We want a radio-controlled humanoid robot for children of six and up, with its own hand controller, for the toy chains' autumn shelves. It should go forward, back, left and right, and look as if it walks: legs that visibly swing, soles flat on the floor, steps of at least 30 mm. It also shoots a soft dart of about 1 g from its right forearm. The child sets the arms by hand, and they must stay put when the dart is fired. Plan for 100,000 a year.

It has to be under 290 mm tall for the shelf, and robot and controller together under 650 g with cells. On a hard floor I want 0.08 to 0.15 m/s; slower is dull, and faster no longer looks like walking. It mustn't fall over on an 8 degree slope, facing up or down. Both units run at 4.5 V on ordinary alkaline cells, and the robot should drive for two hours on a set. We use the 27 MHz toy band. It's sold under EN 71-1 and ISO 8124-1, so arms and legs take the 0.34 N m torque test, the cells can't be reached without a tool, and the dart mustn't fit the small-parts cylinder. Keep the shot below 0.05 J and the push to load it below 6 N.

We have a toolroom, moulding presses for hard and soft plastics, pad printing, ultrasonic welding and hand assembly lines. Around us are suppliers for die casting, blow moulding, stamping, turned and headed parts, springs, extrusions, packaging, circuit boards and the usual small motors.

**Design reasoning**

**Walking without balancing**

The brief asks for swinging legs and flat soles, but also for a robot that stays up on a slope. Real walking means standing on one foot while the other is in the air, with powered hips, knees and some sense of balance. Rigid legs on wheels are stable but don't step. I take a middle way: both feet stay on the floor and roll on driven wheels, while hips and knees are free hinges that follow the feet. If one foot drives while the other stands, the robot shuffles; driving both makes it glide, and driving them against each other turns it.

A free knee would let the foot tip, so each leg is a parallelogram. The thigh is 42 mm from hip to knee, and a hidden link of the same length runs before it, which keeps the sole level. A rocker in the pelvis takes a peg on each thigh and sends one leg back when the other goes forward. With 12 degrees each way, a foot moves 4 x 42 x sin 12 = 35 mm relative to the other from stop to stop, enough for the 30 mm step.

The knee stands 83 mm above the floor and the hip about 125. The shoulder armour tops out at 258 mm with the legs together, and neither raised arm passes it.

**A motor in each shin**

Steering needs two independent drives. Motors in the torso would have to send their torque through two moving hinges, and would raise the centre of mass. In the shins they sit low, and only two thin leads cross the joints. Lying across the calf, a bought 130 motor would take 25 + 2.3 + 9 = 36 mm of its width for can, rear boss and shaft; upright it takes 15 over its flats, and the leg stays slim. So the motor stands upright, and a 10-tooth pinion turns the drive through a 24-tooth crown gear.

Three spur stages follow, 9:27, 9:27 and 10:30, for 64.8:1 in all. At 5,700 rpm under rated load the 24 mm wheels turn at 88 rpm: pi x 0.024 x 88 / 60 = 0.11 m/s. One 3:1 stage fewer would give 0.33 m/s, far over the limit.

I take 430 g for the robot. Up the 8 degree slope, with a tenth of its weight as drag, it needs 0.6 + 0.4 = 1.0 N, or 12 mN m at one axle. At 60 % efficiency the train gives 0.6 x 64.8 x 0.6 = 23 mN m rated, and 72 at stall. Stall would be 6 N at the tread, but even the whole weight on one foot grips with only 4.2 x 0.8 = 3.4 N. The tyre therefore slips first, and I leave out a clutch.

Acetal runs on nylon at every mesh. The crown and the next two gears turn on 1.5 mm steel pins in an acetal case whose walls also carry the axle. A roller under each toe carries the front. A second one at the heel rides 0.55 mm clear so that the tyres keep their grip, and moves the tipping line 21.5 mm behind the axle.

**Hips, knees and the torque test**

A 5 mm steel rod carries both thighs. A sideways push of 39 N at a sole puts 39 x 124 = 4,840 N mm on it, or 394 MPa over its 12.3 mm³; a 4 mm rod would see twice that. The links hang on a 4 mm rod, which passes through a curved slot in each thigh. The slot's ends are the hip's stops: 0.34 N m at 11.3 mm is 30 N on the wall.

The link is the hard-worked part. It acts only 6.75 mm from the knee at full swing, so 10 N at a sole becomes 10 x 83 / 6.75 = 123 N on its lower pin. That pin is 3 mm steel, seated in both shin halves.

The shoulders need no motor. A squeezed TPE ring round a 13 mm stub should hold about 0.28 N m. Firing takes about 2.5 N on a tab 53 mm from the axis, which is 0.13 N m. Lugs stop the 120 degree swing, and in the torque test one of them may bear about 0.34 / 0.0115 = 30 N, less what the ring takes.

**A shot with a ceiling**

An air bulb's energy depends on how hard the child squeezes, and a powered shot needs another motor and channel. A latched spring stores the same every time. Mine has 0.2 N/mm; pushing the dart in takes it from 2.4 to 20.4 mm of compression. That is 4.1 N, and 0.1 x (20.4² - 2.4²) = 41 mJ. The latch holds a collar on the dart, not the plunger, so a plain stick pushed in doesn't cock it. The dart is 63 mm long, and most of it lies hidden in the barrel.

**Shells, cells and radio**

At 100,000 a year steel moulds are the natural choice. The hollow limbs, torso and head are pairs of ABS half shells, with walls mostly 1.7 mm, drafted along their pull and closed by 2.2 mm tapping screws into cored bosses. Latch, plunger and leg links are acetal, the wheels PP and the tyres TPE. Rods and axles are cold headed, and the battery contacts are stamped from spring steel.

The robot draws 0.3 to 0.5 A. At 0.5 A an alkaline AAA gives roughly 0.5 Ah, one hour; an AA gives about 1.5 Ah, three hours. So three AA cells go in the back. The controller draws 25 mA, and three AAA cells do. Each door hooks in on one side and is held by a captive screw on the other.

The receiver stands in front of the cells, with a tongue down into the pelvis for the motor plugs. A pair of 0.9 mm leads enters each thigh 8 mm from the hip axis, where the swing moves it only 1.7 mm each way. The decoder reads each motor's current: a small rise ends the stride, and a large one cuts a jammed motor. The controller's four keys are moulded into its front on torsion bars, each over a bought switch.

**Putting it together**

Gearcases are loaded and closed first, then their wheels are pressed on. Each thigh is closed round its link with the leads already threaded, and the shin closes round drive, rollers and knee. The arms close round barrel and hand, the armour round the arms, and the torso round head, armour and receiver. The legs go on the hip rod, caps are pressed on its ends, the rocker drops in, and the torso is plugged in before the pelvis closes round its waist. The shells open with a screwdriver. The two snapped thigh pads must be prised off to reach the rod's caps, and to change a motor its leads are unsoldered and a wheel is pulled off its axle.

**Check against the brief**

- Four directions: two reversible drives give them; turning on the floor is to be tested.
- Height: met, 258 mm of the 290 allowed.
- Mass: met on an estimate of 550 g for both units with cells, where 650 is the limit; to be weighed.
- Speed, 0.08 to 0.15 m/s: missed by calculation when it glides. The 0.11 m/s belongs to the rated 23 mN m; on the level each axle needs only about 0.2 N x 12 mm = 2.4 mN m, where the motor's line to stall gives some 8,100 rpm, or 0.16 m/s. The decoder must pulse the motors down to 0.11 m/s, which is still to be added to the model. Missed when it steps, since only one foot moves at a time and the body makes half of that, about 0.055 m/s. Before release the decoder must drive the standing foot on at 0.07 m/s, which gives the body (0.11 + 0.07) / 2 = 0.09 m/s; the model doesn't have this drive of the standing foot yet. That stride must be timed on a hard floor, and running time and the sensing of the stride's end tested with it.
- Step: met, 35 mm, with level soles.
- 8 degree slope: to be tested. I estimate 10.3 degrees at worst, with all play taken up.
- Two hours' driving: to be tested; three expected.
- 4.5 V: met, three cells in each unit.
- 27 MHz: to be tested; the radio stages still have to be built and tuned.
- Torque test: to be tested at shoulders and hips.
- Cells behind a tool: met by a screw in each door; the pull test on the doors is still to be done.
- Dart: met at 63 mm; it doesn't fit the cylinder at any lean. That is 31.7 mm wide and at most 57.1 deep, and with the 8.4 mm head against the far wall the tip still stands almost 3 mm out.
- Shot, below 0.05 J: met, 0.041 J stored, or 0.047 if the dart is let go from the very end of its push with the tab held; beside the 0.23 g plunger the 1 g dart gets at most 1 / 1.23 of that, 0.038 J.
- Loading, below 6 N: about 4.9 N, 4.1 from the spring and 0.8 on the latch's ramp; met by calculation, friction to be tested.
- Arms staying put: to be tested, since it rests on the ring's friction.

The weak spots are my own trades. The link's short lever loads its pin heavily. Three cells at chest height eat into stability. The end of a stride is known only from motor current, which a thick carpet may blur. Before release the decoder's 0.04 A threshold must be tried there, and if it cuts strides short, a switch at the hip's stops has to be added.

design.py (build123d, millimetres) builds the pieces and their assembly, and ends with product, the parts list, where each made piece names the folder of its shop programs. Its other words: bodies: what moves as one, the first standing still; joins: how the copies of a body hold; joints: a tree, each at 0 in the pose drawn; after: joints that move first; holds_by: the pair that keeps a setting, or hand, or load; stops: copies that meet at the end of a range; loops: pins that close a linkage; couples: gears, screws, belts and cables; followers: pushed along until they touch; rolls: how it runs on the floor; springs: their two ends; cables: drawn only; order: each copy with the way it comes from, and how far; show: about six seconds of the product at work; comes_out: pulls right out; along: threaded on before the wire is fixed; beside: lies by the product; in_place: wound, tied or threaded where it sits; limbs: a latch, tab or flap that bends as part of its piece; yearly: how many are made in a year; spec: the ratings, loads, sizes and flows of such a product; aside: pushed off its place meanwhile; drives: what moves each axis; tools: tool points with their payload. Part 1 of 4:

FILE: design.py
"""Radio-controlled toy robot with a dart launcher in its right forearm, and its hand controller.

x is the robot's left, -y its front. Hollow links are pairs of moulded half shells; a half is drawn along its pull.
"""

import math
from dataclasses import dataclass
from functools import cache
from typing import Callable

from build123d import *


X, Y, Z = Vector(1, 0, 0), Vector(0, 1, 0), Vector(0, 0, 1)
FRONT, BACK, INNER, OUTER = -Y, Y, -X, X
STANDING = (Align.CENTER, Align.CENTER, Align.MIN)

# Mouldings
WALL = 1.7
DRAFT = math.tan(math.radians(2))
PIN_DRAFT = math.tan(math.radians(0.7))
RIB = 1.2
GROOVE_W, GROOVE_DEEP = 0.9, 0.55
PLAY = 0.2  # between moulded pieces that move
PRESS, WELD_FIT = 0.05, 0.09  # interference of plastic on a knurl, and of a joint before it is welded
GEAR_PRESS = 0.02  # the lighter press of gears and their pins, which keeps a hub's lasting stress near 25 MPa
OVERRUN = 2  # a body runs this far past its parting before it is trimmed

# Tapping screws and their bosses. A shell's screws are listed as place: how far the well reaches across the parting, to meet a post short enough to be cored down to its wall.
SCREW_D, SCREW_L, SHORT_SCREW_L = 2.2, 8, 6.5
PILOT_D, PILOT_DEEP, CLEAR_D = 1.76, 17, 2.5
POST_D, WELL_D, WELL_BOSS_D = 4.4, 4.6, 7
SPIGOT, WELL_FLOOR = 1.5, 1.5
PEG_D = 2.5
STUD_HEAD_D, STUD_HEAD_H = 4.4, 1.2  # of the studs that are staked hot behind visor and launcher cover

# Legs. Rows are (z, front, back, inner depth, outer depth, tilt). A shin stands on the floor under its knee; a thigh hangs from its hip.
HIP_X, HIP_Y, FOOT_X = 29.5, -3, 37.5
KNEE_Z, THIGH_L = 83, 42
STRIDE, SWING = 10, 12  # degrees: as it stands, and at the stops
HIP_Z = KNEE_Z + THIGH_L * math.cos(math.radians(STRIDE))
SHIN_SLANT = (HIP_X - FOOT_X) / KNEE_Z  # the seam leans from the middle of the foot to the knee
SOLE = ([(2.5, -44, 36, 24, 24.5), (4.5, -46.5, 38, 25.5, 26.5), (12, -47.2, 38.5, 25.3, 27, -0.13), (13.2, -45.8, 37, 24, 25.5, -0.13)], (0.66, 0.76, 0.45), "ruled")
TOE_CAP = ([(5, -46.4, 20, 24.4, 25.4), (14, -46.4, 20, 23.8, 26), (23, -44, 13, 21, 25.5), (30, -38, 5, 17, 23), (35, -30.5, -3, 11, 18), (38, -23, -10, 4, 9)], (0.6, 0.66, 0.52), "smooth")
HEEL = ([(4.7, -12, 36.2, 22, 23), (15, -12, 36, 21, 23.5), (18, -10, 33.5, 19, 22)], (0.76, 0.76, 0.45), "ruled")
SHIN = ([(9, -16, 31, 18.5, 19), (28, -18, 32, 18.5, 22.5), (44, -19, 31.5, 18.5, 23.3), (56, -19, 24.5, 17.5, 21), (65, -21, 15, 16, 17.5), (74, -25.3, 10, 16.5, 16.8)], (0.66, 0.7, 0.52), "smooth")
SHIN_COLLAR = ([(67, -19, 9, 13, 13), (72.8, -26.2, 11.5, 17.8, 18), (78.5, -22.5, 10, 15.5, 15.5)], (0.76, 0.8, 0.5), "ruled")
INSTEP = ([(28, -23, -8, 7, 10), (42, -22.5, -8, 6, 10), (44.3, -20.5, -8, 4.5, 8.5)], ((2, 2), (1, 1), 1), "ruled")
ANKLE, ANKLE_R, ANKLE_RING_R, ANKLE_OUT = (9, 30.5), 14.5, 7, 26.5
KNEE_R, KNEE_OUT, KNUCKLE_R, KNUCKLE_HALF = 9.5, 19.5, 8.6, 12.3
TOE_SEAM = [(-38, 34), (-35, 29.5), (-32.5, 25.3), (-27.5, 20.5), (-20, 18.7), (-14, 15), (-10, 11.8)]
CALF_SEAM = [(-5, 62.5), (0.5, 65.5), (8, 60.5), (15, 53), (19, 45)]
KNEE_CHEEK = [(-15.5, 74), (0, 74), (0, 86), (-15.5, 83.3)]
SHIN_SCREWS = {(-38.5, 15.5): 6, (-16, 69.3): 0, (0, KNEE_Z): 0, (17, 51): 7}
THIGH = ([(-42, -25, 8, 17, 15), (-34, -25.5, 11, 17.8, 16.5), (-20, -21.5, 15.5, 17, 15.8), (-5, -15.5, 16, 14, 13.5), (4, -9.5, 13, 11.5, 11.3), (8.3, -4, 9, 7, 7), (9.5, -0.5, 5, 3, 3)], (0.8, 0.78, 0.5), "smooth")
THIGH_HEM = [(-40, -26.5), (-25.5, -33.5), (-19, -37.5), (30, -37.5), (30, -60), (-40, -60)]
THIGH_SCOOP, THIGH_FLAT = [(-30, -13), (-12, -17), (30, -17), (30, 20), (-30, 20)], 11
THIGH_SCREWS = {(-15.5, -29.5): 0, (8.5, -12.5): 0}
KNUCKLE_NECK, KNUCKLE_SKIRT = [(-15, -45), (-2, -45), (7.4, -41.5), (7.4, -30), (-15, -30)], (-15.3, -13.3, -48.6, -36)
PAD = [(-6, -17.5), (5.5, -17.5), (9.5, -12), (9, 13), (5.5, 17.5), (-5.5, 17.5), (-9, 13), (-9.5, -12)]
PAD_AT, PAD_SLANT, PAD_HIGH = Vector(13.4, -2, -12), -0.15, 5.5
CLIP_Y, CLIP_Z, CLIP_W, CLIP_T, CLIP_L, CLIP_BARB = 9.5, -7.5, 5, 1.1, 8.5, 0.6  # the pad's two snap hooks
PAD_SPIGOT_D, PAD_SPIGOTS = 4.6, (-10, 2)  # they locate it and take knocks
LINK = (-8.5, -7.5)  # from hip and knee to the pins of the link that keeps the sole level
LINK_T, LINK_EYE_D, LINK_W = 4, 6, 3.4
LINK_PIN_D, LINK_PIN_L, LINK_BOSS_D, LINK_SEAT = 3, 26, 4.7, 4  # the lower eye turns on a steel pin, which is shut in between seats at the shin's walls
LINK_SLEEVE_D, LINK_SLEEVE_END, LINK_FLOOR, FUNNEL = 6.6, 5.5, 1.2, 0.6  # the upper eye is a blind sleeve
HIP_CAP_D, HIP_CAP_L, HIP_CAP_AT = 8, 5.5, 5
ROD_D, ROD_L = 5, 2 * (HIP_X + HIP_CAP_AT + HIP_CAP_L - 1)  # it carries the thighs, and bears 39 N sideways at a sole
LINK_ROD_D, LINK_ROD_L, ROD_POINT, ROD_PLAY = 4, 60, 0.6, 0.1  # it carries the links, and is shut in between their sleeves
ROCKER_PEG, ROCKER_PEG_D, ROCKER_PEG_END = (8, 0), 5, 20.5
THIGH_WIRE_HOLE, THIGH_WIRE_D = (1.5, -8), 3

# Foot drive: 130 motor, pinion and crown, three spur stages, 65:1
MODULE, BACKLASH, SHIFT, CLOSER = 0.5, 0.08, 0.3, 0.05  # the shafts stand closer by the play that the teeth push out
PINION_TEETH, CROWN_TEETH = 10, 24
STAGES = [(9, 27), (9, 27), (10, 30)]
RATIO = CROWN_TEETH / PINION_TEETH * math.prod(wheel / pinion for pinion, wheel in STAGES)
WHEEL_D, WHEEL_W, WHEEL_X, RIM_D, TYRE_BORE = 24, 5, 9.4, 20, 19.5
AXLE = Vector(13, WHEEL_D / 2)
GEAR_WAYS = (143, 200, 90)  # degrees from each shaft to the one before it
SHAFTS = [AXLE]
for (pinion, wheel), way in zip(reversed(STAGES), GEAR_WAYS):
    SHAFTS.insert(0, SHAFTS[0] + X.rotate(Axis.Z, way) * (MODULE * (pinion + wheel) / 2 - CLOSER))
SHAFTS = [(shaft.X, shaft.Y) for shaft in SHAFTS]  # crown, second, third, axle
LANES = [(-1.7, 0.1), (0.5, 2.3), (2.7, 5.4)]  # the wheels' faces across the case
GEAR_FROM, GEAR_TO, GEAR_HUB_D, END_PLAY = -4.5, 5.7, 3.3, (0.05, 0.15)  # the crown is drawn where its load pushes it, toward the base
CROWN_D, CROWN_FACE, CROWN_TIP, CROWN_ROOT, CROWN_BACK = 14, (5.9, 6.4, 6.9), 2.2, 3.2, 4.3  # the last three from the motor's axis; contact ratio 1.4, and 1.2 with all play taken up
GEAR_PIN_D, GEAR_PIN_L, GEAR_PIN_FROM, AXLE_D, AXLE_L = 1.5, 16, -7.8, 2, 28
GEAR_BORE = GEAR_PIN_D + 0.12
LID_FIT, LID_FLOAT, LID_FUNNEL = 0.03, 0.25, 0.45  # a gear pin's room in the lid where it locates, and where it floats
MOTOR_D, MOTOR_FLATS, MOTOR_L, MOTOR_CAP, MOTOR_TABS = 20.1, 15.1, 25, 5, 3  # 130 can
MOTOR_SHAFT_D, MOTOR_SHAFT_L, MOTOR_BOSS_D, MOTOR_BOSS_H = 2, 9, 6.1, 1.6
MOTOR_REAR_D, MOTOR_REAR_H = 10, 2.3  # the boss on an FA-130's end cap
MOTOR_Y, MOTOR_Z, PINION_L, PINION_HUB = SHAFTS[0][0], SHAFTS[0][1] + 13.5, 4, (5, 2.5)
CASE = [(-18.5, 6), (2, 6), (8, 2.3), (18, 2.3), (22.7, 8), (22.7, 16), (13, 27), (12, 35), (8.2, 38), (8.2, 50), (2.7, 52.5), (2.7, 64), (-9.4, 64), (-9.4, 52.5), (-15, 50), (-15, 36), (-13, 30), (-13, 18), (-18.5, 15)]
CASE_X, CASE_HALF, CASE_WALL = -1, 9, 1.35
CASE_SCREWS, CASE_PEGS = {(7.5, 31.5): 0, (-14.3, 10.5): 0}, [(-7, 10), (-3.5, 45)]
ROLLER_D, ROLLER_W, ROLLER_PIN_D, ROLLER_PIN_L = 10, 14, 2, 20
ROLLERS = [(-30, ROLLER_D / 2), (34.5, ROLLER_D / 2 + 0.55)]  # the heel's rides clear when play and tyres have given, so that the tyres grip

# Belt and pelvis. Rows are (z, right, left, front depth, back depth, tilt); outlines are (x, z), of the left side.
BELT = ([(133, -17, 17, 20, 18), (136.5, -25, 25, 23.5, 21), (141, -30.5, 30.5, 25.5, 23), (148, -33.5, 33.5, 27, 24.5), (154, -34, 34, 27.3, 24.5, -0.1), (160, -31.5, 31.5, 26.3, 23.5, -0.24)], (0.74, 0.74, 0.5), "smooth")
BELT_BANDS = [([(0, 128), (13, 133), (21, 144), (32, 149.3), (40, 149.8), (40, 158), (28, 157), (19, 154.6), (9, 151.5), (0, 151.5)], 2.2),
              ([(0, 127), (14, 132.5), (24, 141), (32, 144.7), (39, 145), (39, 152), (0, 150)], 1.1)]
BELT_SLOT, BELT_TOOTH = [(16, 147.9), (29.5, 153.2)], [(13.3, 152.4), (19.3, 152.9), (21.6, 154.9), (17.8, 160.3), (14.5, 160.3)]
PELVIS_HALF = 16
PELVIS = ([(108.5, -15.5, 15.5, 9, 9), (116.5, -PELVIS_HALF, PELVIS_HALF, 22, 19), (140, -PELVIS_HALF, PELVIS_HALF, 22.5, 19.5)], ((1.5, 1.5), (1.5, 1.5), 0.7), "ruled")
PELVIS_KEEL = ([(106, -7, 7, 6, 6), (107.8, -7.5, 7.5, 14, 12), (113, -8, 8, 21, 18), (124, -8, 8, 24, 21), (138, -8, 8, 24.5, 21.5)], ((1, 1), (1, 1), 0.7), "smooth")
BUCKLE_FACE = ([(118, -30, 30, 26, 0), (130, -30, 30, 30.3, 0), (143, -30, 30, 32, 0), (160, -30, 30, 29, 0)], (0.66, 0.66, 0.5), "smooth")
BUCKLE = [(0, 122), (6, 123.5), (12.5, 130.5), (18, 143), (12.5, 151), (6.3, 156), (0, 156)]
BUCKLE_FIELDS = [[(0, 127.8), (8.5, 133.4), (14.8, 144), (13, 147), (7.6, 142.8), (0, 141.5)], [(0, 145.6), (5, 146.6), (8.3, 149.2), (4.8, 152.2), (0, 150.3)]]
WAIST_SCREWS, KEEL_SCREW_Z = {(-9, 147): 12.5, (9, 147): 12.5}, 111.8
PELVIS_SCREWS = {**WAIST_SCREWS, (0, KEEL_SCREW_Z): 0}
ROCKER_Y, ROCKER_T, ROCKER_REACH, ROCKER_PIN_D = 3, 4, 11.5, 4
RODS, PELVIS_WIRE_Z = {(HIP_Y, HIP_Z): ROD_D, (HIP_Y + LINK[0], HIP_Z + LINK[1]): LINK_ROD_D}, 116.5
ROD_BOSS_WALL, ROD_BOSS_END = 1.8, HIP_X - THIGH_FLAT - PLAY  # the thighs bear on these bosses

# Torso
TORSO = ([(160.6, -26, 26, 26, 20), (172, -30.8, 30.8, 30, 22), (181, -36, 36, 32.5, 23), (190, -38, 38, 34, 24), (203, -38, 38, 33.5, 24), (209.5, -38, 38, 31.5, 24, 0.02)], ((24, 13), (24, 13), 7), "smooth")
WAIST = ([(141, -19, 19, 17, 15), (150, -24.5, 24.5, 23, 18.5), (167, -24.5, 24.5, 23, 18.5)], ((14, 8), (14, 8), 1), "ruled")
WAIST_OPENING = [(24.8, -3), (24.3, 15.2), (10, 23.3)]  # (x, depth) in front
CHEST_PLATE, CHEST_RISE = [(0, 162), (14, 163), (22, 167), (25.4, 174), (29.8, 183), (35.8, 187.8), (35.4, 206.5), (0, 207.8)], 1.4
CHEST_STEPS = [[(0, 201), (10, 201.3), (13.4, 204.2), (15.5, 207.5)], [(0, 195.7), (9.8, 196.2), (14.2, 200.6)]]
CHEST_SEAM, CHEST_DIMPLE = [(10.6, 166), (11.8, 173.3), (24, 185), (28, 184.6)], (32.6, 181)
DECK_Z, COLLAR_TOP, HEAD_SEAT = 209.5, 219.3, 20.9
COLLAR = ([(203, HEAD_SEAT, 36.8, 21, 0), (209.6, HEAD_SEAT, 36.8, 20, 0), (COLLAR_TOP, HEAD_SEAT, 30.4, 4, 0)], ((1, 1), (5, 3), 0.8), "ruled")
BACKPACK = ([(170.3, -29.4, 29.4, 0, 28.4), (182, -35.3, 35.3, 0, 28.4), (190, -36.8, 36.8, 0, 28.4), (209.6, -36.8, 36.8, 0, 28.4), (COLLAR_TOP, -30.4, 30.4, 0, 28.4)], ((0.7, 0.7), (0.7, 0.7), 0), "ruled")
BAY_ENDS = [(169.2, 176.6), (215.5, 225)]
TORSO_SCREWS = {(-17, 156): 8, (17, 156): 8, (-16, 201): 21, (16, 201): 21}
NECK_HALF, NECK_DEEP = 8, 6
KEY_Z, KEY_DEEP, KEY_FLANGE_X = (194, 203), 6, (34, 35.8)  # the armour's key in the torso's side
SWITCH_Z, SLIDER_SLOT, SWITCH_WINDOW_DEEP = 169.1, 7.7, 12
RECEIVER_EDGE, RECEIVER_Y, BOARD_T, TONGUE_HALF = 23.5, -3.7, 1.6, 4.8  # at the switch, and its back
TONGUE = [(7.4, 133.5), (7.4, 138), (TONGUE_HALF, 140.6), (TONGUE_HALF, 151), (12, 155), (12, 160), (14.5, 162.5)]  # it takes the motors' sockets down into the pelvis
RECEIVER = [*TONGUE, (RECEIVER_EDGE, 162.5), (RECEIVER_EDGE, 196.5), (-29, 196.5), (-29, 178), (-21.5, 162.5), *[(-x, z) for x, z in reversed(TONGUE)]]
RECEIVER_HOLES = [(-17, 174.5), (12, 184.5)]

# Head
HEAD = ([(209.7, -18.3, 18.3, 22.5, 7.6, -0.02), (217, -19, 19, 23.7, 9), (226, -20, 20, 24, 13.6), (236, -19.8, 19.8, 22, 18.5), (241, -17.3, 17.3, 17, 17), (243.6, -11, 11, 10, 11.5), (244.4, -5, 5, 4, 5)], (0.67, 0.67, 0.5), "smooth")
EAR = ([(220.5, -21.3, 21.3, 5, 4), (222, -23, 23, 6.5, 5), (232, -23, 23, 6.5, 5), (234, -21, 21, 5, 4)], ((1, 1), (1, 1), 0.6), "ruled")
VISOR = [(0, 216.9), (11.7, 217.8), (14.6, 220.5), (15.2, 237.6), (11.8, 236.8), (6, 234.2), (0, 234)]
VISOR_SINK, VISOR_RISE = 1.1, 0.55
VISOR_STUDS, VISOR_SEAT, VISOR_SHOULDER = [(-7, 226), (7, 226)], 20, 21.7
VISOR_BORDER, CROWN_LINE = [(0, 215.6), (11.8, 216.4), (16.5, 218.3), (17.6, 221), (17.6, 234), (14, 236), (0, 232)], [(2.8, 237.5), (6, 239.3), (10.3, 242.3)]
CHIN_LINE, MOUTH = [(10.2, 210.5), (11.3, 213.4), (16.3, 215.3), (21, 216.4)], [(3.6, 214), (2.5, 211.9)]
HEAD_SCREWS = {(0, 232): 10}

# Shoulder armour, of the left side
ARMOUR = ([(176.3, 41.5, 51, 19, 19), (186, 39.3, 54, 23, 23), (200, 38.3, 60.2, 26.5, 26.5), (218, 38.3, 67, 26.5, 26.5), (229, 38.6, 71, 25.5, 25.5), (236, 39.2, 68.5, 23.3, 23.3), (243, 41.5, 64, 19, 19)], ((6, 7), (1.6, 1.2), 1), "smooth")
ARMOUR_CAP = ([(235, 41.5, 66, 21, 21), (237.3, 40.3, 67.6, 22.3, 22.3), (240.3, 40.2, 69.5, 23.3, 23.3), (247, 41.8, 68, 18.8, 18.8), (252.5, 45.5, 66, 12.5, 12.5), (255.8, 50.5, 64.8, 6.5, 6.5), (257.3, 55, 63.5, 3, 3)], ((4, 5), (1.5, 1.5), 1), "ruled")
BUTTRESS = ([(209.8, 38.6, 47, 18, 18), (222.5, 30.5, 47, 14, 14), (234, 38.4, 47, 17.5, 17.5)], ((5, 6), (1, 1), 0.8), "ruled")
ARMOUR_LINES = [[(67, 234.5), (55, 231), (51, 202), (48.6, 197.5)], [(49.5, 234.5), (47.3, 231), (46, 217), (46.3, 202), (51, 189), (49.6, 181.5)]]
ARMOUR_NICK = [(46.5, 239.6), (50.5, 239.6), (47.3, 236)]
ARMOUR_VENTS = [[(52.9, 200.8), (55.3, 197.4)], [(51.3, 197.4), (53.5, 194.2)]]
ARMOUR_RECESS = [(181.5, 16), (190, 21), (201, 24), (226.5, 23.3)]  # (z, depth each way)
ARMOUR_SCREWS = {(54, 245): 8, (46.5, 213): 14}
SHOULDER, SHOULDER_TILT = Vector(53, 0, 196), 14
SHOULDER_AXIS, SHOULDER_UP = X.rotate(Axis.Y, SHOULDER_TILT), Z.rotate(Axis.Y, SHOULDER_TILT)
RAISE, ARM_RANGE = 99, 120  # degrees: the launcher arm as it stands, and either arm's whole swing
STUB_R, RING_R, RING_SQUEEZE, FLANGE_R, FLANGE_AT = 6.5, 8.1, 0.3, 10.2, (-4.9, -2)
LUG_R, LUG_HALF, STOP_T = 15, 3, 3

# Cell bays: the cells lie along x, one above the other
CELL_GAP = 0.3
CONTACT_T, CONTACT_W, CONTACT_FOOT, CONTACT_R, CONTACT_BENDS, CONTACT_LIP = 0.25, 4.5, 6, 1, (104, -35), 2.5
CONTACT_FREE = 5  # degrees that a finger leans further without a cell: it still presses the shortest one
CONTACT_PEG_D, CONTACT_HOLE_D, CONTACT_PEG_AT, STAKE_D, STAKE_H, LEAD_ASIDE = 1.8, 2, 2.8, 2.9, 0.45, 4.2
DOOR_T, DOOR_LAP, DOOR_EAR, EAR_W, HOOK_W, HOOK_TOE = 2, 1.2, 4.6, 14, 16, 1.4
DOOR_RIB, DOOR_RIB_HIGH, KERB = 1.1, (0.3, 0.2), 1.4  # the ribs' heights in cell diameters: between the cells, and along the edges
RETAINER_D, RETAINER_T = 4.3, 0.5  # the washer that keeps a door's screw captive


@dataclass(frozen=True)
class Bay:
    cell_d: float
    cell_l: float
    nub_d: float
    lift: float  # of the cells above the floor, which gives the contacts their length
    room: float  # at each end of a cell: a little less than a contact's knee stands out
    z: float  # of the middle cell
    face: float  # y of the door's seat
    ear_z: float  # of the door's hook and screw

    pitch = property(lambda bay: bay.cell_d + CELL_GAP)
    half = property(lambda bay: bay.cell_l / 2 + bay.room)
    floor = property(lambda bay: bay.face - bay.cell_d - bay.lift - 0.4)
    axis = property(lambda bay: bay.floor + bay.lift + bay.cell_d / 2)
    outline = property(lambda bay: oblong(-bay.half, bay.half, bay.z - 1.5 * bay.pitch, bay.z + 1.5 * bay.pitch))
    screw = property(lambda bay: (bay.half + DOOR_EAR, bay.ear_z))
    hook = property(lambda bay: -bay.half - 5.1)
    peg_x = property(lambda bay: bay.half - CONTACT_FOOT - CONTACT_R - CONTACT_T + CONTACT_PEG_AT)
    rows = property(lambda bay: [bay.z + k * bay.pitch for k in (-1, 0, 1)])
    pegs = property(lambda bay: [(s * bay.peg_x, z) for s in (-1, 1) for z in bay.rows])

    def lead_hole(self, side, row):
        return side * self.peg_x, self.z + row * (self.pitch - LEAD_ASIDE)


AA_BAY = Bay(14.3, 50.3, 5.1, 1.5, 2, 194.6, 28.4, 199)  # three IEC LR6 cells

# Arms, drawn hanging on the left side; the launcher arm is mirrored
HUB = [(0, FLANGE_AT[0] - 0.3), (STUB_R, FLANGE_AT[0]), (STUB_R, 0.7), (14, 1.15), (13.2, 3.5), (10, 7.8), (5.5, 10.8), (0, 11.8)]  # (radius, along the shoulder's axis)
HUB_ROOM = [(0, FLANGE_AT[0] + 1.4), (STUB_R - WALL, FLANGE_AT[0] + 1.7), (STUB_R - WALL, 2.3), (11.2, 2.7), (10.9, 3.7), (8.8, 6.5), (4.8, 9.2), (0, 10.1)]
UPPER_ARM = ([(160, 56, 76.5, 9.8, 9.8), (175, 55.5, 76.3, 9.8, 9.8), (186, 55, 73.3, 9.3, 9.3), (196, 56, 68, 8, 8), (201, 58, 64, 4, 4)], (0.62, 0.62, 0.5), "smooth")
ELBOW = ([(160, 54, 79.5, 12.3, 12.3), (170.5, 54, 78.8, 12, 12), (173.3, 55, 77.3, 10.6, 10.6)], (0.62, 0.62, 0.5), "ruled")
FOREARM = ([(127.5, 55.5, 82.5, 12.3, 12.3), (132, 52.8, 84, 14, 14), (160, 52.6, 81.5, 14, 14), (167, 52.6, 80, 13.5, 13.5)], ((7, 7), (6, 6), 1), "ruled")
WRIST_X, WRIST_Z = 69, 122
CUFF = ([(WRIST_Z, 56.6, 81.4, 12.2, 12.2), (123.2, 56, 82, 12.8, 12.8), (125.5, 56.3, 81.7, 12.4, 12.4), (133, 56.6, 81.4, 12, 12)], (0.62, 0.62, 0.5), "ruled")
FOREARM_PLATES = [([(65.3, 141), (65.3, 159), (73, 167.6), (90, 167.6), (90, 133.5), (80, 133.5), (73, 140)], 0.8), ([(71.5, 145.5), (71.5, 157.6), (76.7, 165.5), (91, 165.5), (91, 137.6), (80.5, 137.6)], 2.2)]
FOREARM_MARK = [(73.8, 150), (76.6, 151.5), (73.8, 153)]
ARM_GROOVE, ELBOW_SLOT, FOREARM_BAND = [(60.4, 188.5), (62.6, 184.5), (64.2, 179.5), (64.5, 174)], (56, 66, 168.4, 170.1), (51, 61, 163, 163.9)
CUFF_SLOTS, CUFF_STUD = [(58.5, 65), (71, 79.5)], (68, 124.8)
HOSE, HOSE_R, HOSE_D, HOSE_LINKS = (56.5, 143.5), 12.8, 6, 7
LEFT_ARM_SCREWS, RIGHT_ARM_SCREWS = {(65, 181): 0, (69, 138): 0}, {(65, 181): 0, (58.6, 133.5): 0}
PALM = [(64, 121.8), (76.5, 121.8), (76.5, 111), (68.5, 111), (66.5, 115.5), (63.3, 117)]
FINGERS = [(75.5, 112), (74, 105.5), (69, 101), (63, 100.3), (59, 101.3), (60.5, 104), (66, 104.6), (69.8, 107), (71, 112)]
THUMB = [(65, 120), (59.5, 114.8), (59.7, 110), (61.5, 105.7), (63.8, 106), (63.7, 112.5), (67, 116)]
HAND_HALF, FINGER_W, TANG_W, TANG_T = 8, 3.8, 9, 4

# Launcher, with one barrel for one dart at a time
LAUNCHER_ARM = ([(127.5, 55.8, 82.5, 9, 10.3), (132, 53.5, 84, 10, 11.5), (160, 53, 81.5, 10, 13.5), (167, 53, 80, 10, 13)], ((5.5, 6), (6, 6), 1), "ruled")
LAUNCHER_CUFF = ([(z, right + 0.6, left - 0.6, front - 1.7, back - 2.1) for z, right, left, front, back in CUFF[0]], (0.66, 0.66, 0.5), "ruled")
LAUNCHER_PLATES, LAUNCHER_MARK = [([(45, 140.5), (45, 164), (56.8, 164), (56.8, 140.5)], 1.7)], [(53, 148), (55.5, 149.5), (53, 151)]
BLADE = [(82.2, 140), (85.5, 140), (85.5, 122), (84.7, 106), (83.9, 105), (82.6, 105), (81.8, 106), (80.2, 122), (80.2, 127.8), (82.2, 129.5)]
PLINTH, PLINTH_HIGH = (WRIST_X - 11.5, WRIST_X + 10.5, 126.5, 168.3), 10.9
COVER = ([(111, -4, 4, 2.9, 0), (119, -9.5, 9.5, 4, 0), (129, -13, 12, 5.6, 0), (148, -13.5, 12, 5.4, 0), (159.6, -13, 11.3, 3.4, 0)], ((4.5, 2.6), (4, 2.6), 1.2), "ruled")
COVER_SEAM = [(2.2, 112.5), (6.6, 119.5), (9.2, 129), (9.4, 139.5)]
COVER_STUDS = [(-6.5, 146), (5.8, 152)]
BORE_Y, MUZZLE_Z, BREECH_Z, MUZZLE_R = -4, 114, 170, 7.7
DART_L, DART_D, DART_HEAD, DART_TAIL_Z = 63, 3.5, (8.4, 13), 154.5  # too long for the small-parts cylinder of ISO 8124-1 at any lean
COLLAR_D, COLLAR_L, COLLAR_FROM_TAIL = 5, 1.6, 15.6
LATCH_Z, LATCH_T, LATCH_TRAVEL, LATCH_BAR, TAB_W, TAB_TOP = DART_TAIL_Z - COLLAR_FROM_TAIL, 3, 2.5, 2, 4.4, -21.8
SHOT, PLUNGER_NOSE, PLUNGER_HEAD, PLUNGER_D = 18, 5, 2, 5.9
OVERTRAVEL = 1.2  # past the click, until the plunger's spigot meets the breech: the dart's collar stays in the narrow bore
BARREL_R, TOOTH_W, CRADLE_Z = 4.6, 2.2, 158.5
BARREL_FLANGE_Z, BARREL_FLANGE_R, BARREL_FLANGE_T = WRIST_Z + WALL + 0.5, 8.3, 1.2
BARREL_EAR_R, BARREL_EAR_W = 10.2, 4
GUSSET_X, GUSSET_L = 2.3, 7  # two gussets back the breech, which stops a dart that is pushed home
SHOT_SPRING = dict(wire=0.4, outer=5, active_coils=13, free_length=29, fitted_length=BREECH_Z + 0.1 - DART_TAIL_Z - PLUNGER_NOSE - PLUNGER_HEAD)
LATCH_SPRING_Y = BORE_Y + BARREL_R + LATCH_BAR
LATCH_SPRING = dict(wire=0.3, outer=4, active_coils=5, free_length=8.5, fitted_length=6.5)  # with the tooth's friction the tab fires at 2.5 N, 0.13 N m at the shoulder

# Controller, standing on its grips; outlines are (x, z), of its right half
GRIPS = [(0, 10), (21.5, 10), (39.5, -0.6), (56.5, 7.5), (59.3, 24), (58.5, 42), (46, 63.5), (0, 63.5)]
FACE = [(0, 28.3), (11, 28.3), (20, 21.3), (35, 21.5), (49, 23), (60.7, 44), (54.7, 57.5), (48, 66), (35, 68.7), (20.5, 68.7), (15.5, 66.3), (0, 66.3)]
GRIPS_HIGH, FACE_HIGH, PAD_TOP, CONTROLLER_BACK, CONTROLLER_WALL = 7.5, 11, 13, 16.6, 1.6
KEYPAD, KEYPAD_R, KEY_R, KEY_BAR, KEY_HINGE, KEY_SLOT = (36, 47.4), 18.3, 13.4, 1.2, 7, 0.8
KEY_UNDER, KEY_T, KEY_SWITCH_R, KEY_SWING = PAD_TOP + 0.15, 1, 9.5, 2.1  # a key stands 0.1 above its switch
KEY_BAR_T, KEY_BAR_HALF, KEY_BAR_FREE = 1.6, 9.3, 8.3  # the bar is a torsion spring: a press takes 1.7 N more than the switch, and strains the key's neck by 0.5 %
KEYS = {"forward": (-1, 90), "back": (-1, 270), "left": (1, 180), "right": (1, 0)}  # keypad, and the way from its middle
OVALS, OVAL_L, OVAL_W, LAMP_Z = (56, 42.3), 23.4, 7.2, 49.1
OVAL_STOP_X, OVAL_STOP = 8.5, (1, 3.6)
SLIDER_Z, SLIDER_W, SLIDER_H, SLIDER_PLATE = 33.5, 5.2, 5.4, (10.5, 28.9, 37.6)
SLIDER_EARS, SLIDER_SOCKET = (8.9, 4, 1.25), 3.8
FACE_STEP, KEY_ARROWS = [(0, 62.4), (12, 62.4), (16.5, 67), (0, 67)], [(3.4, 8.2, 2.9), (10, 11.9, 1.1)]  # an arrow's base, tip and half width
DUMMY_SCREWS, FACE_VENTS = [(47.3, 63.3), (47.3, 28.5)], (31.3, 35.3, 39.3)
CONTROLLER_SCREWS = {(-43, 13): 0, (43, 13): 0, (-24.5, 63.4): 0, (24.5, 63.4): 0}
TRANSMITTER, TRANSMITTER_Y = [(51.5, 30.6), (51.5, 54.5), (45, 60.9), (-45, 60.9), (-51.5, 54.5), (-51.5, 30.6)], -1.95  # outline, and its back
TRANSMITTER_HOLES = [(-17, 56.5), (17, 56.5), (-47.5, 34), (47.5, 34)]
AAA_BAY = Bay(10.3, 44.3, 3.7, 3.2, 1.9, 36, CONTROLLER_BACK, 36)  # three IEC LR03 cells
AERIAL_D, AERIAL_Z, AERIAL_L, AERIAL_TIP, AERIAL_FOOT = 4.5, 61.5, 122, (6.6, 11), (7.5, 3)
CONTROLLER_AT, CONTROLLER_TURN = Vector(-126, -93.5, 0), 29

# Bought switches
SWITCH_L, SWITCH_W, SWITCH_H, SWITCH_LEVER, SWITCH_TRAVEL = 8.6, 4.4, 4.5, (2, 1.5, 4), 2
SWITCH_PINS, SWITCH_LEGS, SWITCH_PIN_HOLE, SWITCH_LEG_HOLE = (-2, 0, 2), (-4.1, 4.1), 0.9, 1.5
POWER_SWITCH_PLACE = (RECEIVER_EDGE - SWITCH_H / 2, SWITCH_Z)
TACT_W, TACT_BODY, TACT_H, TACT_BUTTON_D, TACT_TRAVEL, TACT_SPAN, TACT_LEGS = 6, 3.5, 9.5, 3.5, 0.25, 9, 4.5

# Bought plugs and sockets, JST PH with two pins. Places are (x, z, on the board's back)
SOCKET, SOCKET_WALL, SOCKET_FLOOR, SOCKET_ASIDE, SOCKET_KEY = (5.9, 4.5, 6), 0.5, 1.15, -0.55, 1.6
SOCKET_PINS, SOCKET_PIN, SOCKET_PIN_HOLE, PLUG_TOP = (-1, 1), 0.5, 0.75, 8
RECEIVER_SOCKETS = {"cells": (19, 193.5, False), "left": (3.6, 137, True), "right": (-3.6, 137, True)}
TRANSMITTER_SOCKET = (-KEYPAD[0], KEYPAD[1], True)

YEARLY = 100000
LOADED_RPM, MOTOR_TORQUE, MOTOR_STALL, GEAR_YIELD = 5700, 0.0006, 0.00185, 0.6  # the 6 V motor on three cells
TOY_TORQUE = 0.34  # N m, the torque test of EN 71-1
WIRE_D = 0.9  # 28 AWG
RECEIVER_PADS = {"aerial": (-26.3, 193.8), "aerial end": (-26.3, 181)}
AERIAL_LOOPS = [(-26, -12, 193.5), (-25.5, -18, 191), (-25, -17, 184), (-20, -17, 171), (-8, -22, 167), (8, -22, 167), (20, -17, 171), (20, -19, 177), (8, -25, 177), (-8, -25, 177), (-19, -21, 179), (-19, -22, 185),
                (-8, -27, 186), (10, -26, 185), (25, -17, 187), (20, -23, 193), (0, -27, 195), (-19, -14, 186), (-25.5, -10, 181.5)]  # about 300 of lead in the chest
AERIAL_ENDS = [(x, RECEIVER_Y - BOARD_T, z) for x, z in (RECEIVER_PADS["aerial"], RECEIVER_PADS["aerial end"])]
TRANSMITTER_AERIAL = (3, 58.4)
CELL_LEADS = {  # the ways of the minus and plus leads; the controller's have 50 of slack, so that its back lies beside it while they are plugged in
    "cells": ([(-16, 3, 188), (16, 3, 190), (26, -2, 190), (26, -13, 191), (23.5, -18, 193.5)], [(26, 2, 201), (27.5, -5, 196), (27.5, -14, 194), (23, -20, 194.5)]),
    "controller": ([(-24, -0.3, 28), (-31, 2, 25), (-38, 9, 20), (-50, 10, 24), (-52, 10, 38), (-44, 10, 44), (-39, 11, 47)],
                   [(15, -0.3, 38.5), (8, -0.3, 37.5), (-8, -0.3, 37.5), (-24, -0.3, 35), (-32, 2, 31), (-38, 7, 24), (-47, 8, 26), (-49, 8, 37), (-42, 11, 41), (-37, 11.5, 44.5)])}


def spot(pull, u, z, v=0.0):
    """The point u across, z up and v along the pull."""
    return (Y if pull.X else X) * u + Z * z + pull * v


def mirrored(half):
    """A whole outline from its right half."""
    return [*half, *[(-u, z) for u, z in reversed(half) if u]]


def eased(points, ease=0.0, sharp=()):
    """A closed wire through corner points, each corner rounded over the length ease."""
    if not ease:
        return Wire.make_polygon(points)
    corners = []
    for k, point in enumerate(points):
        ways = [other - point for other in (points[k - 1], points[(k + 1) % len(points)])]
        corners.append([point + way.normalized() * min(ease, 0.45 * way.length) * (k not in sharp) for way in ways])
    edges = []
    for k, (before, after) in enumerate(corners):
        if k not in sharp:
            edges.append(Edge.make_bezier(before, points[k], after))
        edges.append(Edge.make_line(after, corners[(k + 1) % len(points)][0]))
    return Wire(edges)


def inset(outline, by):
    """An outline with every side moved inward."""
    turn = math.copysign(1, sum(a[0] * b[1] - a[1] * b[0] for a, b in zip(outline, [*outline[1:], outline[0]])))
    points, moved = [Vector(*p) for p in outline], []
    for k, point in enumerate(points):
        a, b = (Z.cross(side).normalized() * turn for side in (point - points[k - 1], points[(k + 1) % len(points)] - point))
        corner = point + (a + b) * (by / (1 + a.dot(b)))
        moved.append((corner.X, corner.Y))
    return moved


def strip(path, width=GROOVE_W):
    """The outline of a band along a path."""
    points, left, right = [Vector(*p) for p in path], [], []
    normals = [Z.cross(b - a).normalized() for a, b in zip(points, points[1:])]
    for point, a, b in zip(points, [normals[0], *normals], [*normals, normals[-1]]):
        step = (a + b) * (width / 2 / (1 + a.dot(b)))
        left.append(tuple(point + step)[:2])
        right.append(tuple(point - step)[:2])
    return left + right[::-1]


def oblong(u0, u1, z0, z1):
    return [(u0, z0), (u1, z0), (u1, z1), (u0, z1)]


def tiers(outline, pull, steps, ease=0.0):
    """A loft along the pull through an outline that is inset at each step (v, inset)."""
    return Solid.make_loft([eased([spot(pull, u, z, v) for u, z in inset(outline, by)], ease) for v, by in steps], ruled=True)


def prism(outline, pull, v0, v1, draft=PIN_DRAFT, wall=0.0, ease=0.0):
    """An outline drawn from v0 to v1; it narrows on the way by its draft."""
    return tiers(outline, pull, [(v0, wall), (v1, wall + abs(v1 - v0) * draft)], ease)


def turned(profile, origin, axis, seam=None):
    """A profile of (radius, height) revolved about an axis."""
    seam = seam or (X if abs(axis.Z) > 0.9 else Z)
    face = Face(Wire.make_polygon([origin + seam * r + axis * h for r, h in profile]))
    return Solid.revolve(face, 360, Axis(origin, axis))


def rod(at, pull, d, v0, v1, draft=0.0):
    """A round bar along the pull, d across at v0; it widens on the way by its draft."""
    return turned([(0, v0), (d / 2, v0), (d / 2 + abs(v1 - v0) * draft, v1), (0, v1)], spot(pull, *at), pull)


def funnelled(at, pull, d, mouth, end, funnel=FUNNEL):
    """A hole along the pull with a lead-in at its mouth."""
    way = math.copysign(1, end - mouth)
    return turned([(0, mouth - way * 0.1), (d / 2 + funnel + 0.1, mouth - way * 0.1), (d / 2, mouth + way * funnel), (d / 2, end), (0, end)], spot(pull, *at), pull)


def funnelled_slot(at, toward, pull, wide, long, mouth, end, funnel):
    """A slot along the pull that points toward another place, with a lead-in at its mouth."""
    way, along = math.copysign(1, end - mouth), spot(pull, *toward) - spot(pull, *at)
    steps = [(mouth - way * 0.1, funnel + 0.1), (mouth + way * funnel, 0), (end, 0)]
    return Solid.make_loft([Plane(spot(pull, *at, v), along, pull) * SlotOverall(long + 2 * flare, wide + 2 * flare).wire() for v, flare in steps], ruled=True)


def beyond(origin, normal, size=400):
    """All that lies on the far side of a plane."""
    plane = Plane(origin, z_dir=normal)
    return Solid.make_box(size, size, size, Plane(origin - (plane.x_dir + plane.y_dir) * size / 2, plane.x_dir, normal))


def behind(pull, v=0.0, slant=0.0):
    """All that lies on the other half's side of the parting."""
    return beyond(Z * 130 + X * slant * 130 + pull * v, -(pull - Z * slant * pull.X), 600)


def joined(*solids):
    return solids[0].fuse(*solids[1:])


def flowing(rows, count):
    """Rows on smooth curves that pass through the given ones and never overshoot them."""
    steps = [math.dist(a[:4], b[:4]) for a, b in zip(rows, rows[1:])]
    rates = [[(q - p) / h for p, q in zip(a, b)] for a, b, h in zip(rows, rows[1:], steps)]
    slopes = [rates[0], *([2 * p * q / (p + q) if p * q > 0 else 0 for p, q in zip(a, b)] for a, b in zip(rates, rates[1:])), rates[-1]]
    out = []
    for i in range(count):
        s, k = i * sum(steps) / (count - 1), 0
        while k < len(steps) - 1 and s > steps[k]:
            s, k = s - steps[k], k + 1
        t, h = s / steps[k], steps[k]
        out.append([(1 + 2 * t) * (1 - t) ** 2 * a + t * (1 - t) ** 2 * h * p + t * t * (3 - 2 * t) * b + t * t * (t - 1) * h * q for a, b, p, q in zip(rows[k], rows[k + 1], slopes[k], slopes[k + 1])])
    return out


def row_at(rows, z):
    a, b = next(((a, b) for a, b in zip(rows, rows[1:]) if z <= b[0]), rows[-2:])
    t = min(max((z - a[0]) / (b[0] - a[0]), 0), 1)
    return [z, *(p + (q - p) * t for p, q in zip(a[1:], b[1:]))]


def row_inside(rows, z, wall):
    """The sizes at z of the surface that lies a wall's thickness inside the rows."""
    near = [(row_at(rows, z + wall * math.sin(k * math.pi / 24)), wall * math.cos(k * math.pi / 24)) for k in range(-12, 13)]
    least = min if wall > 0 else max
    return [z, -least(-r[1] - w for r, w in near), least(r[2] - w for r, w in near), least(r[3] - w for r, w in near)]


def section(row, pull, form, wall, lean, slant):
    """One half section: round, with form = (fullness, fullness, place of the crown), or bevelled, with form = (bevel, bevel, ease)."""
    z, u0, u1, high, tilt = row
    past, lean = OVERRUN + 1, min(lean, 0.2 * (u1 - u0) / high)
    place = lambda u, v: spot(pull, u, z + tilt * v, v) + X * slant * (z + tilt * v)
    low, far = (lambda v: place(u0 + lean * v, v)), (lambda v: place(u1 - lean * v, v))
    if isinstance(form[0], tuple):
        room = (u1 - u0) / 2 - lean * high
        (a, b), (c, d) = ((min(du * (left := max(1 - wall / (du + dv), 0.4)), 0.85 * room), min(dv * left, 0.75 * high)) for du, dv in form[:2])
        corners = [low(-past), low(high - b), place(u0 + lean * high + a, high), place(u1 - lean * high - c, high), far(high - d), far(-past)]
        return eased(corners, max(form[2] - wall / 2, 0) if form[2] > 2 or wall < 0.8 else 0, sharp=(0, 5))
    k0, k1, crown = form[0], form[1], u0 + (u1 - u0) * form[2]
    top = lambda u, k: place(crown + (u - crown) * k, high)
    poles = [low(-past), low(-past / 2), low(0), low(high * k0), top(u0 + lean * high, k0), top(crown, 0), top(u1 - lean * high, k1), far(high * k1), far(0), far(-past / 2), far(-past)]
    curve = Edge.make_bspline(poles, [0, 0, 0, 0, 0.5, 1, 2, 3, 4, 5, 5.5, 6, 6, 6, 6], 3)
    return Wire([curve, Edge.make_line(poles[-1], poles[0])])


def body(shape, pull, wall=0.0, slant=0.0):
    """One half of a sculpted body, or with wall the room inside it.

    shape is (rows, form, "smooth" or "ruled"); a row is (z, u0, u1, front or inner depth, back or outer depth, tilt).
    """
    given, form, kind = shape
    side, rows = 4 if pull.X + pull.Y > 0 else 3, []
    for k, row in enumerate(given):
        rows.append([*row[:3], row[side], (row[5] if len(row) > 5 else 0) + DRAFT * (1 - 2 * k / (len(given) - 1))])
    fine = flowing(rows, 80) if kind == "smooth" else rows
    z0, z1 = rows[0][0] + wall, rows[-1][0] - wall
    if wall:
        levels = [z0, *(r[0] for r in fine[1:-1] if z0 + 0.4 < r[0] < z1 - 0.4), z1]
        tilts = [row_at(fine, z + wall * (2 * (z - z0) / (z1 - z0) - 1))[4] for z in levels]
        fine = [[*row_inside(fine, z, wall), tilt] for z, tilt in zip(levels, tilts)]
    rows = flowing(fine, 14) if kind == "smooth" else fine
    wires = []
    for k, row in enumerate(rows):
        steep = max(math.hypot(1, max(abs(b[1] - a[1]), abs(b[2] - a[2])) / (b[0] - a[0])) for a, b in zip(rows[max(k - 1, 0):], rows[max(k, 1):k + 2]))
        wires.append(section(row, pull, form, wall, DRAFT * min(steep, 3), slant))
    return Solid.make_loft(wires, ruled=kind == "ruled").cut(behind(pull, -OVERRUN, slant))


def panel(shape, outline, rise, pull, wall=0.0, ease=1.0, bevel=None):
    """An armour plate that follows a body and stands rise above it; from the depth bevel on, its edges slope."""
    steps = [(-OVERRUN - 1, wall), (bevel - wall, wall + 0.25), (bevel + 3 - wall, wall + 2.6)] if bevel else [(-OVERRUN - 1, wall), (42, wall + 45 * PIN_DRAFT)]
    return body(shape, pull, wall - rise) & tiers(outline, pull, steps, ease * (wall < 0.8))


def engraved(outlines, pull, floor, v0=3.0, ease=0.0, draft=0.0):
    """Shallow recesses: what lies within the outlines and above the body floor."""
    return [piece for outline in outlines for piece in prism(outline, pull, v0, 45, -draft, ease=ease).cut(floor).solids()]


def flipped(outline):
    return [(-u, z) for u, z in outline]


def both_sides(*outlines):
    return [*outlines, *map(flipped, outlines)]


def socket(at, pull, d, bore, v0, deep):
    """A boss that stands from the wall down to v0, with a blind hole in its end."""
    return turned([(0, v0 + deep), (bore / 2 - max(deep - 5, 0) * 2 * PIN_DRAFT, v0 + deep), (bore / 2, v0), (d / 2, v0), (d / 2 + 45 * PIN_DRAFT, v0 + 45), (0, v0 + 45)], spot(pull, *at), pull)


def rib(outline, pull, v0=0.0, v1=40.0):
    """A rib that stands from the wall down to v0."""
    return prism(outline, pull, v0, v1, -PIN_DRAFT)


def stud(at, pull, seat, root):
    """A stud that reaches from its root down through another piece, with its staked head under the seat."""
    r, head = PEG_D / 2, STUD_HEAD_D / 2
    return turned([(0, seat - STUD_HEAD_H), (head, seat - STUD_HEAD_H), (head, seat), (r, seat), (r, root), (0, root)], spot(pull, *at), pull)


def post(at, pull, v=0.0):
    """A boss with a screw's pilot hole; its tip enters the other half."""
    tip, r = v - SPIGOT, POST_D / 2
    return turned([(0, tip + PILOT_DEEP), (PILOT_D / 2 - PILOT_DEEP * PIN_DRAFT, tip + PILOT_DEEP), (PILOT_D / 2, tip), (r - 0.3, tip), (r, tip + 0.3), (r + 45 * PIN_DRAFT, tip + 45), (0, tip + 45)], spot(pull, *at), pull)


def well_boss(at, pull, v=0.0):
    """The boss round a screw's well, with the socket that takes a post."""
    r = POST_D / 2 + 0.1
    return turned([(0, v + SPIGOT), (r, v + SPIGOT), (r, v + 0.3), (r + 0.2, v), (WELL_BOSS_D / 2, v), (WELL_BOSS_D / 2 + 45 * PIN_DRAFT, v + 45), (0, v + 45)], spot(pull, *at), pull)


def well(at, pull, v=0.0):
    seat = v + SPIGOT + WELL_FLOOR
    return turned([(0, v), (CLEAR_D / 2, v), (CLEAR_D / 2, seat), (WELL_D / 2, seat), (WELL_D / 2 + 45 * PIN_DRAFT, seat + 45), (0, seat + 45)], spot(pull, *at), pull)

@dataclass
class Shell:
    """The features of a half shell."""

    skin: Callable  # (pull, wall): the outer body, or the room inside it
    pull: Vector
    posts: dict = ()  # screws that bite here
    wells: dict = ()  # screws whose heads sit here
    inside: list = ()  # ribs and bosses, which end at the wall
    raised: list = ()  # pegs, lugs and reliefs
    notches: list = ()  # openings that reach the parting
    recesses: list = ()  # grooves and holes from outside
    side_holes: list = ()  # (hole, way of its side core)
    hollows: list = ()  # recesses of the skin that are open toward the parting
    bores: list = ()  # holes through wall and bosses
    slant: float = 0.0
    wall: float = WALL

    def level(self, at):
        return self.slant * at[1] * self.pull.X

    def joint(self, at):
        """Where a screw's post meets its well."""
        return self.level(at) + (self.posts[at] if at in self.posts else -self.wells[at])


def other_hand(piece):
    """The mirror image of a left piece, for the robot's right side."""
    with BuildPart() as right:
        add(piece)
        mirror(about=Plane.YZ, mode=Mode.REPLACE)
    return right.part


def moulded(shell):
    """A half shell: its skin, hollowed round its bosses, with what stands out of it and its openings."""
    pull = shell.pull
    bosses = [*(post(at, pull, shell.joint(at)) for at in shell.posts), *(well_boss(at, pull, shell.joint(at)) for at in shell.wells), *shell.inside]
    raised = [*shell.raised, *(well_boss(at, pull, shell.joint(at)) & behind(pull, 0.5, shell.slant) for at in shell.wells if shell.wells[at])]
    room = shell.skin(pull, shell.wall).fuse(behind(pull, 0, shell.slant))
    with BuildPart() as half:
        add(shell.skin(pull, 0))
        if shell.recesses:
            add(shell.recesses, mode=Mode.SUBTRACT)
        add(room.cut(*bosses) if bosses else room, mode=Mode.SUBTRACT)
        if raised:
            add(raised)
        for cuts in (shell.notches, shell.bores, [well(at, pull, shell.joint(at)) for at in shell.wells], [hole for hole, _ in shell.side_holes]):
            if cuts:
                add(cuts, mode=Mode.SUBTRACT)
    return half.part


def disc(at, pull, r, r_top, v_base, v_rim, v_top, wall):
    """A round boss with a conical shoulder."""
    return turned([(0, v_base), (r - wall + (v_rim - v_base) * DRAFT, v_base), (r - wall, v_rim - wall / 2), (r_top - wall / 2, v_top - wall), (0, v_top - wall)], spot(pull, *at), pull)


def shin_skin(pull, wall):
    knee, ankle = SHIN_SLANT * KNEE_Z * pull.X, SHIN_SLANT * ANKLE[1] * pull.X
    parts = [body(shape, pull, wall, SHIN_SLANT) for shape in (SHIN, TOE_CAP, SOLE, HEEL, SHIN_COLLAR, INSTEP)]
    parts.append(disc(ANKLE, pull, ANKLE_R, ANKLE_RING_R + 2, ankle - 1.8, ANKLE_OUT - 6 - pull.X, ANKLE_OUT - pull.X, wall))
    parts.append(disc((0, KNEE_Z), pull, KNEE_R - 0.4, 5.8, knee - 1.8, knee + KNEE_OUT - 3.5, knee + KNEE_OUT, wall))
    if wall < WALL:
        parts.append(prism(KNEE_CHEEK, pull, knee - 1.7, knee + 14.6 - wall, wall=wall))
    return joined(*parts)


def disc_marks(at, pull, r, ring_r, top, drop):
    """The sunken ring and the level groove on an ankle or knee disc."""
    ring = turned([(ring_r - 1.1, top - 0.6), (ring_r - 0.2, top - 0.6), (ring_r + 0.5, top + 0.2), (ring_r - 2.6, top + 0.2)], spot(pull, *at), pull)
    floor = turned([(0, top - 20), (r + 2, top - 20), (r + 2, top - drop - 2.4), (r, top - drop - 0.5), (ring_r + 1.6, top - 0.45), (0, top - 0.45)], spot(pull, *at), pull)
    return [ring, *engraved([oblong(at[0] + s * (ring_r - 0.6), at[0] + s * (r - 0.8), at[1] - 0.4, at[1] + 0.4) for s in (-1, 1)], pull, floor, top - 15)]


def shin_half(pull):
    """Shin and foot in one; the outer half takes the screws' threads."""
    knee, case = SHIN_SLANT * KNEE_Z * pull.X, CASE_X * pull.X
    link_pin = (LINK[0], KNEE_Z + LINK[1])
    inside = [socket(at, pull, 5.2, PEG_D + PLAY, case + CASE_HALF + 0.05, 9) for at in CASE_PEGS]
    inside += [rod(at, pull, 5, ROLLER_W / 2 + PLAY, 40, PIN_DRAFT).cut(rod(at, pull, ROLLER_PIN_D - 0.4, ROLLER_W / 2, 22, -PIN_DRAFT * 0.8)) for at in ROLLERS]
    shoulder, floor = knee + LINK_T / 2 + PLAY, knee + LINK_PIN_L / 2 + PLAY
    link_boss = rod(link_pin, pull, LINK_BOSS_D, shoulder, 30, PIN_DRAFT)
    inside.append(link_boss)
    knee_boss = (post if pull == OUTER else well_boss)((0, KNEE_Z), pull, knee)
    notches = [prism(oblong(-16.6, 14, 76, 96), pull, knee - 4, knee + KNUCKLE_HALF + PLAY).cut(knee_boss, link_boss), prism(oblong(AXLE.X - 10.5, AXLE.X + 11.4, -2, 5.8), pull, -4, case + WHEEL_X + WHEEL_W + 0.8)]
    notches += [prism(oblong(y - 5.5, y + 5.5, -2, 5.6), pull, -4, ROLLER_W / 2 + PLAY) for y, _ in ROLLERS]
    notches += [rod(ROLLERS[1], pull, ROLLER_D + 0.9, -4, ROLLER_W / 2 + PLAY, -PIN_DRAFT)]
    notches += [rod(at, pull, ROLLER_PIN_D + 0.05, ROLLER_W / 2 - 1, ROLLER_PIN_L / 2 + 0.1) for at in ROLLERS]
    notches += [rod(link_pin, pull, LINK_PIN_D + 0.05, floor - LINK_SEAT, end, draft) for end, draft in ((floor, 0), (knee, PIN_DRAFT))]
    marks = disc_marks(ANKLE, pull, ANKLE_R, ANKLE_RING_R, ANKLE_OUT - pull.X, 6) + disc_marks((0, KNEE_Z), pull, KNEE_R - 0.4, 4.4, knee + KNEE_OUT, 3.5)
    for seam, shape, v0 in [(TOE_SEAM, TOE_CAP, -3.5), (CALF_SEAM, SHIN, 3)][:1 + (pull == OUTER)]:
        marks += engraved([strip(seam, 0.6)], pull, body(shape, pull, 0.45, SHIN_SLANT), v0, draft=PIN_DRAFT)
    screws = dict(posts=SHIN_SCREWS) if pull == OUTER else dict(wells=SHIN_SCREWS)
    return Shell(shin_skin, pull, inside=inside, notches=notches, recesses=marks, slant=SHIN_SLANT, **screws)


@cache
def make_left_shin_outer():
    return moulded(shin_half(OUTER))


@cache
def make_left_shin_inner():
    return moulded(shin_half(INNER))


def make_right_shin_outer():
    return other_hand(make_left_shin_outer())


def make_right_shin_inner():
    return other_hand(make_left_shin_inner())


def thigh_skin(pull, wall):
    knee = (0, -THIGH_L)
    cuts = [prism(THIGH_HEM, pull, -5, 25, -DRAFT, -wall), rod(knee, pull, 2 * (KNEE_R + 0.5 + wall), KNUCKLE_HALF - wall, 25, DRAFT)]
    if pull == INNER:
        cuts.append(tiers(THIGH_SCOOP, pull, [(THIGH_FLAT - wall, -wall / 2), (THIGH_FLAT + 9 - wall, -wall / 2 - 5)]))
    else:
        cuts.append(beyond(PAD_AT - X * wall, X - Z * PAD_SLANT))
    knuckle = disc(knee, pull, KNUCKLE_R - 0.5, KNUCKLE_R - 1.5, -OVERRUN, KNUCKLE_HALF - 1 - wall, KNUCKLE_HALF, wall)
    return body(THIGH, pull, wall).cut(*cuts).fuse(knuckle, prism(KNUCKLE_NECK, pull, -OVERRUN, KNUCKLE_HALF - wall, wall=wall))


def link_arc(pull, out, width, angles, v0, draft=0.0):
    """A band about the hip, out from the path of the link's sleeve and between two angles from its middle; it runs from v0 through the wall."""
    reach, way = math.hypot(*LINK), math.degrees(math.atan2(LINK[1], LINK[0]))
    faces = []
    for v, wide in ((v0, width), (20, width + 2 * (20 - v0) * draft)):
        with BuildSketch(Plane.YZ.offset(v * pull.X)) as band:
            SlotArc(Edge.make_circle(reach + out, start_angle=way + angles[0], end_angle=way + angles[1]), wide)
        faces.append(band.sketch.face())
    return Solid.make_loft([face.outer_wire() for face in faces], ruled=True)


def swing_slot():
    """The link rod passes through it, and its ends are the hip's stops."""
    half = SWING - math.degrees(PLAY / math.hypot(*LINK))
    return link_arc(INNER, 0, LINK_ROD_D + 2 * PLAY + 0.1, (-half, half), THIGH_FLAT - WALL - 1)


def thigh_half(pull):
    """The thigh turns on the hip rod above and on the shin's knee bosses below. Curved ribs keep the link's sleeve in line with the slot."""
    knee, boss_d = (0, -THIGH_L), WELL_BOSS_D if pull == INNER else POST_D
    inside = [rod((0, 0), pull, ROD_D + 3.2, 0, 20, PIN_DRAFT), rod(knee, pull, boss_d + 2.8, 0, 20, PIN_DRAFT)]
    bores = [rod((0, 0), pull, ROD_D + 0.15, -1, 20, PIN_DRAFT * 0.8), rod(knee, pull, boss_d + 0.25, -1, 20, PIN_DRAFT)]
    skirt = prism(oblong(*KNUCKLE_SKIRT), pull, 0, KNUCKLE_HALF - 0.3)
    notches = [prism(oblong(-13, 5, -THIGH_L - 10, -THIGH_L - 1), pull, -3, LINK_T / 2 + 1.4).cut(inside[1])]
    beside = LINK_T / 2 + PLAY
    if pull == INNER:
        guide = (LINK_SLEEVE_D + RIB) / 2 + PLAY
        inside += [link_arc(pull, -guide, RIB, (-16, 16), beside, PIN_DRAFT), link_arc(pull, guide, RIB, (-2, 16), beside, PIN_DRAFT)]
        bores += [swing_slot(), rod(THIGH_WIRE_HOLE, pull, THIGH_WIRE_D, 6, 20), funnelled((0, 0), pull, ROD_D, THIGH_FLAT, 8)]
        notches.append(rod(ROCKER_PEG, pull, 2, 6, ROCKER_PEG_END - 1.5, -PIN_DRAFT))  # cores the peg
        raised = [skirt, rod(ROCKER_PEG, pull, ROCKER_PEG_D, ROCKER_PEG_END, THIGH_FLAT - 1, PIN_DRAFT)]
        return Shell(thigh_skin, pull, wells=THIGH_SCREWS, inside=inside, raised=raised, notches=notches, bores=bores)
    inside += [rod((0, 0), pull, HIP_CAP_D + 3.2, HIP_CAP_AT - 1.6, 20, PIN_DRAFT), link_arc(pull, 0, RIB, (-6, 10), beside, PIN_DRAFT)]
    bores += [rod((0, 0), pull, HIP_CAP_D + 0.6, HIP_CAP_AT - PLAY, 20, PIN_DRAFT), *[rod((PAD_AT.Y, PAD_AT.Z + z), pull, PAD_SPIGOT_D + 0.1, 9, 20) for z in PAD_SPIGOTS]]
    catch, z, half = PAD_AT.X + PAD_SLANT * CLIP_Z - CLIP_L + 0.3, PAD_AT.Z + CLIP_Z, CLIP_W / 2 + 0.1
    for s in (-1, 1):  # a slot for each of the pad's hooks, and a rib behind whose end it catches
        face = PAD_AT.Y + s * (CLIP_Y + 0.15)
        inside.append(rib(oblong(face, face + s * RIB, z - half, z + half), pull, catch, 20))
        bores.append(prism(oblong(face - s * 0.1, face - s * (CLIP_T + CLIP_BARB + 0.4), z - half, z + half), pull, PAD_AT.X - 2, 20, 0))
    return Shell(thigh_skin, pull, posts=THIGH_SCREWS, inside=inside, raised=[skirt], notches=notches, bores=bores)


@cache
def make_left_thigh_outer():
    return moulded(thigh_half(OUTER))


@cache
def make_left_thigh_inner():
    return moulded(thigh_half(INNER))


def make_right_thigh_outer():
    return other_hand(make_left_thigh_outer())


def make_right_thigh_inner():
    return other_hand(make_left_thigh_inner())


def pad_skin(pull, wall):
    cap = tiers(PAD, pull, [(-OVERRUN, wall - 0.1), (1.6 - wall / 2, wall), (3 - wall / 2, wall + 0.7), (PAD_HIGH - wall, wall * 0.6 + 3.4)], 1.5)
    return cap.rotate(Axis.Y, math.degrees(math.atan(PAD_SLANT))).cut(beyond(Z * (PAD[4][1] - 0.5), Z))  # a flat for the gate
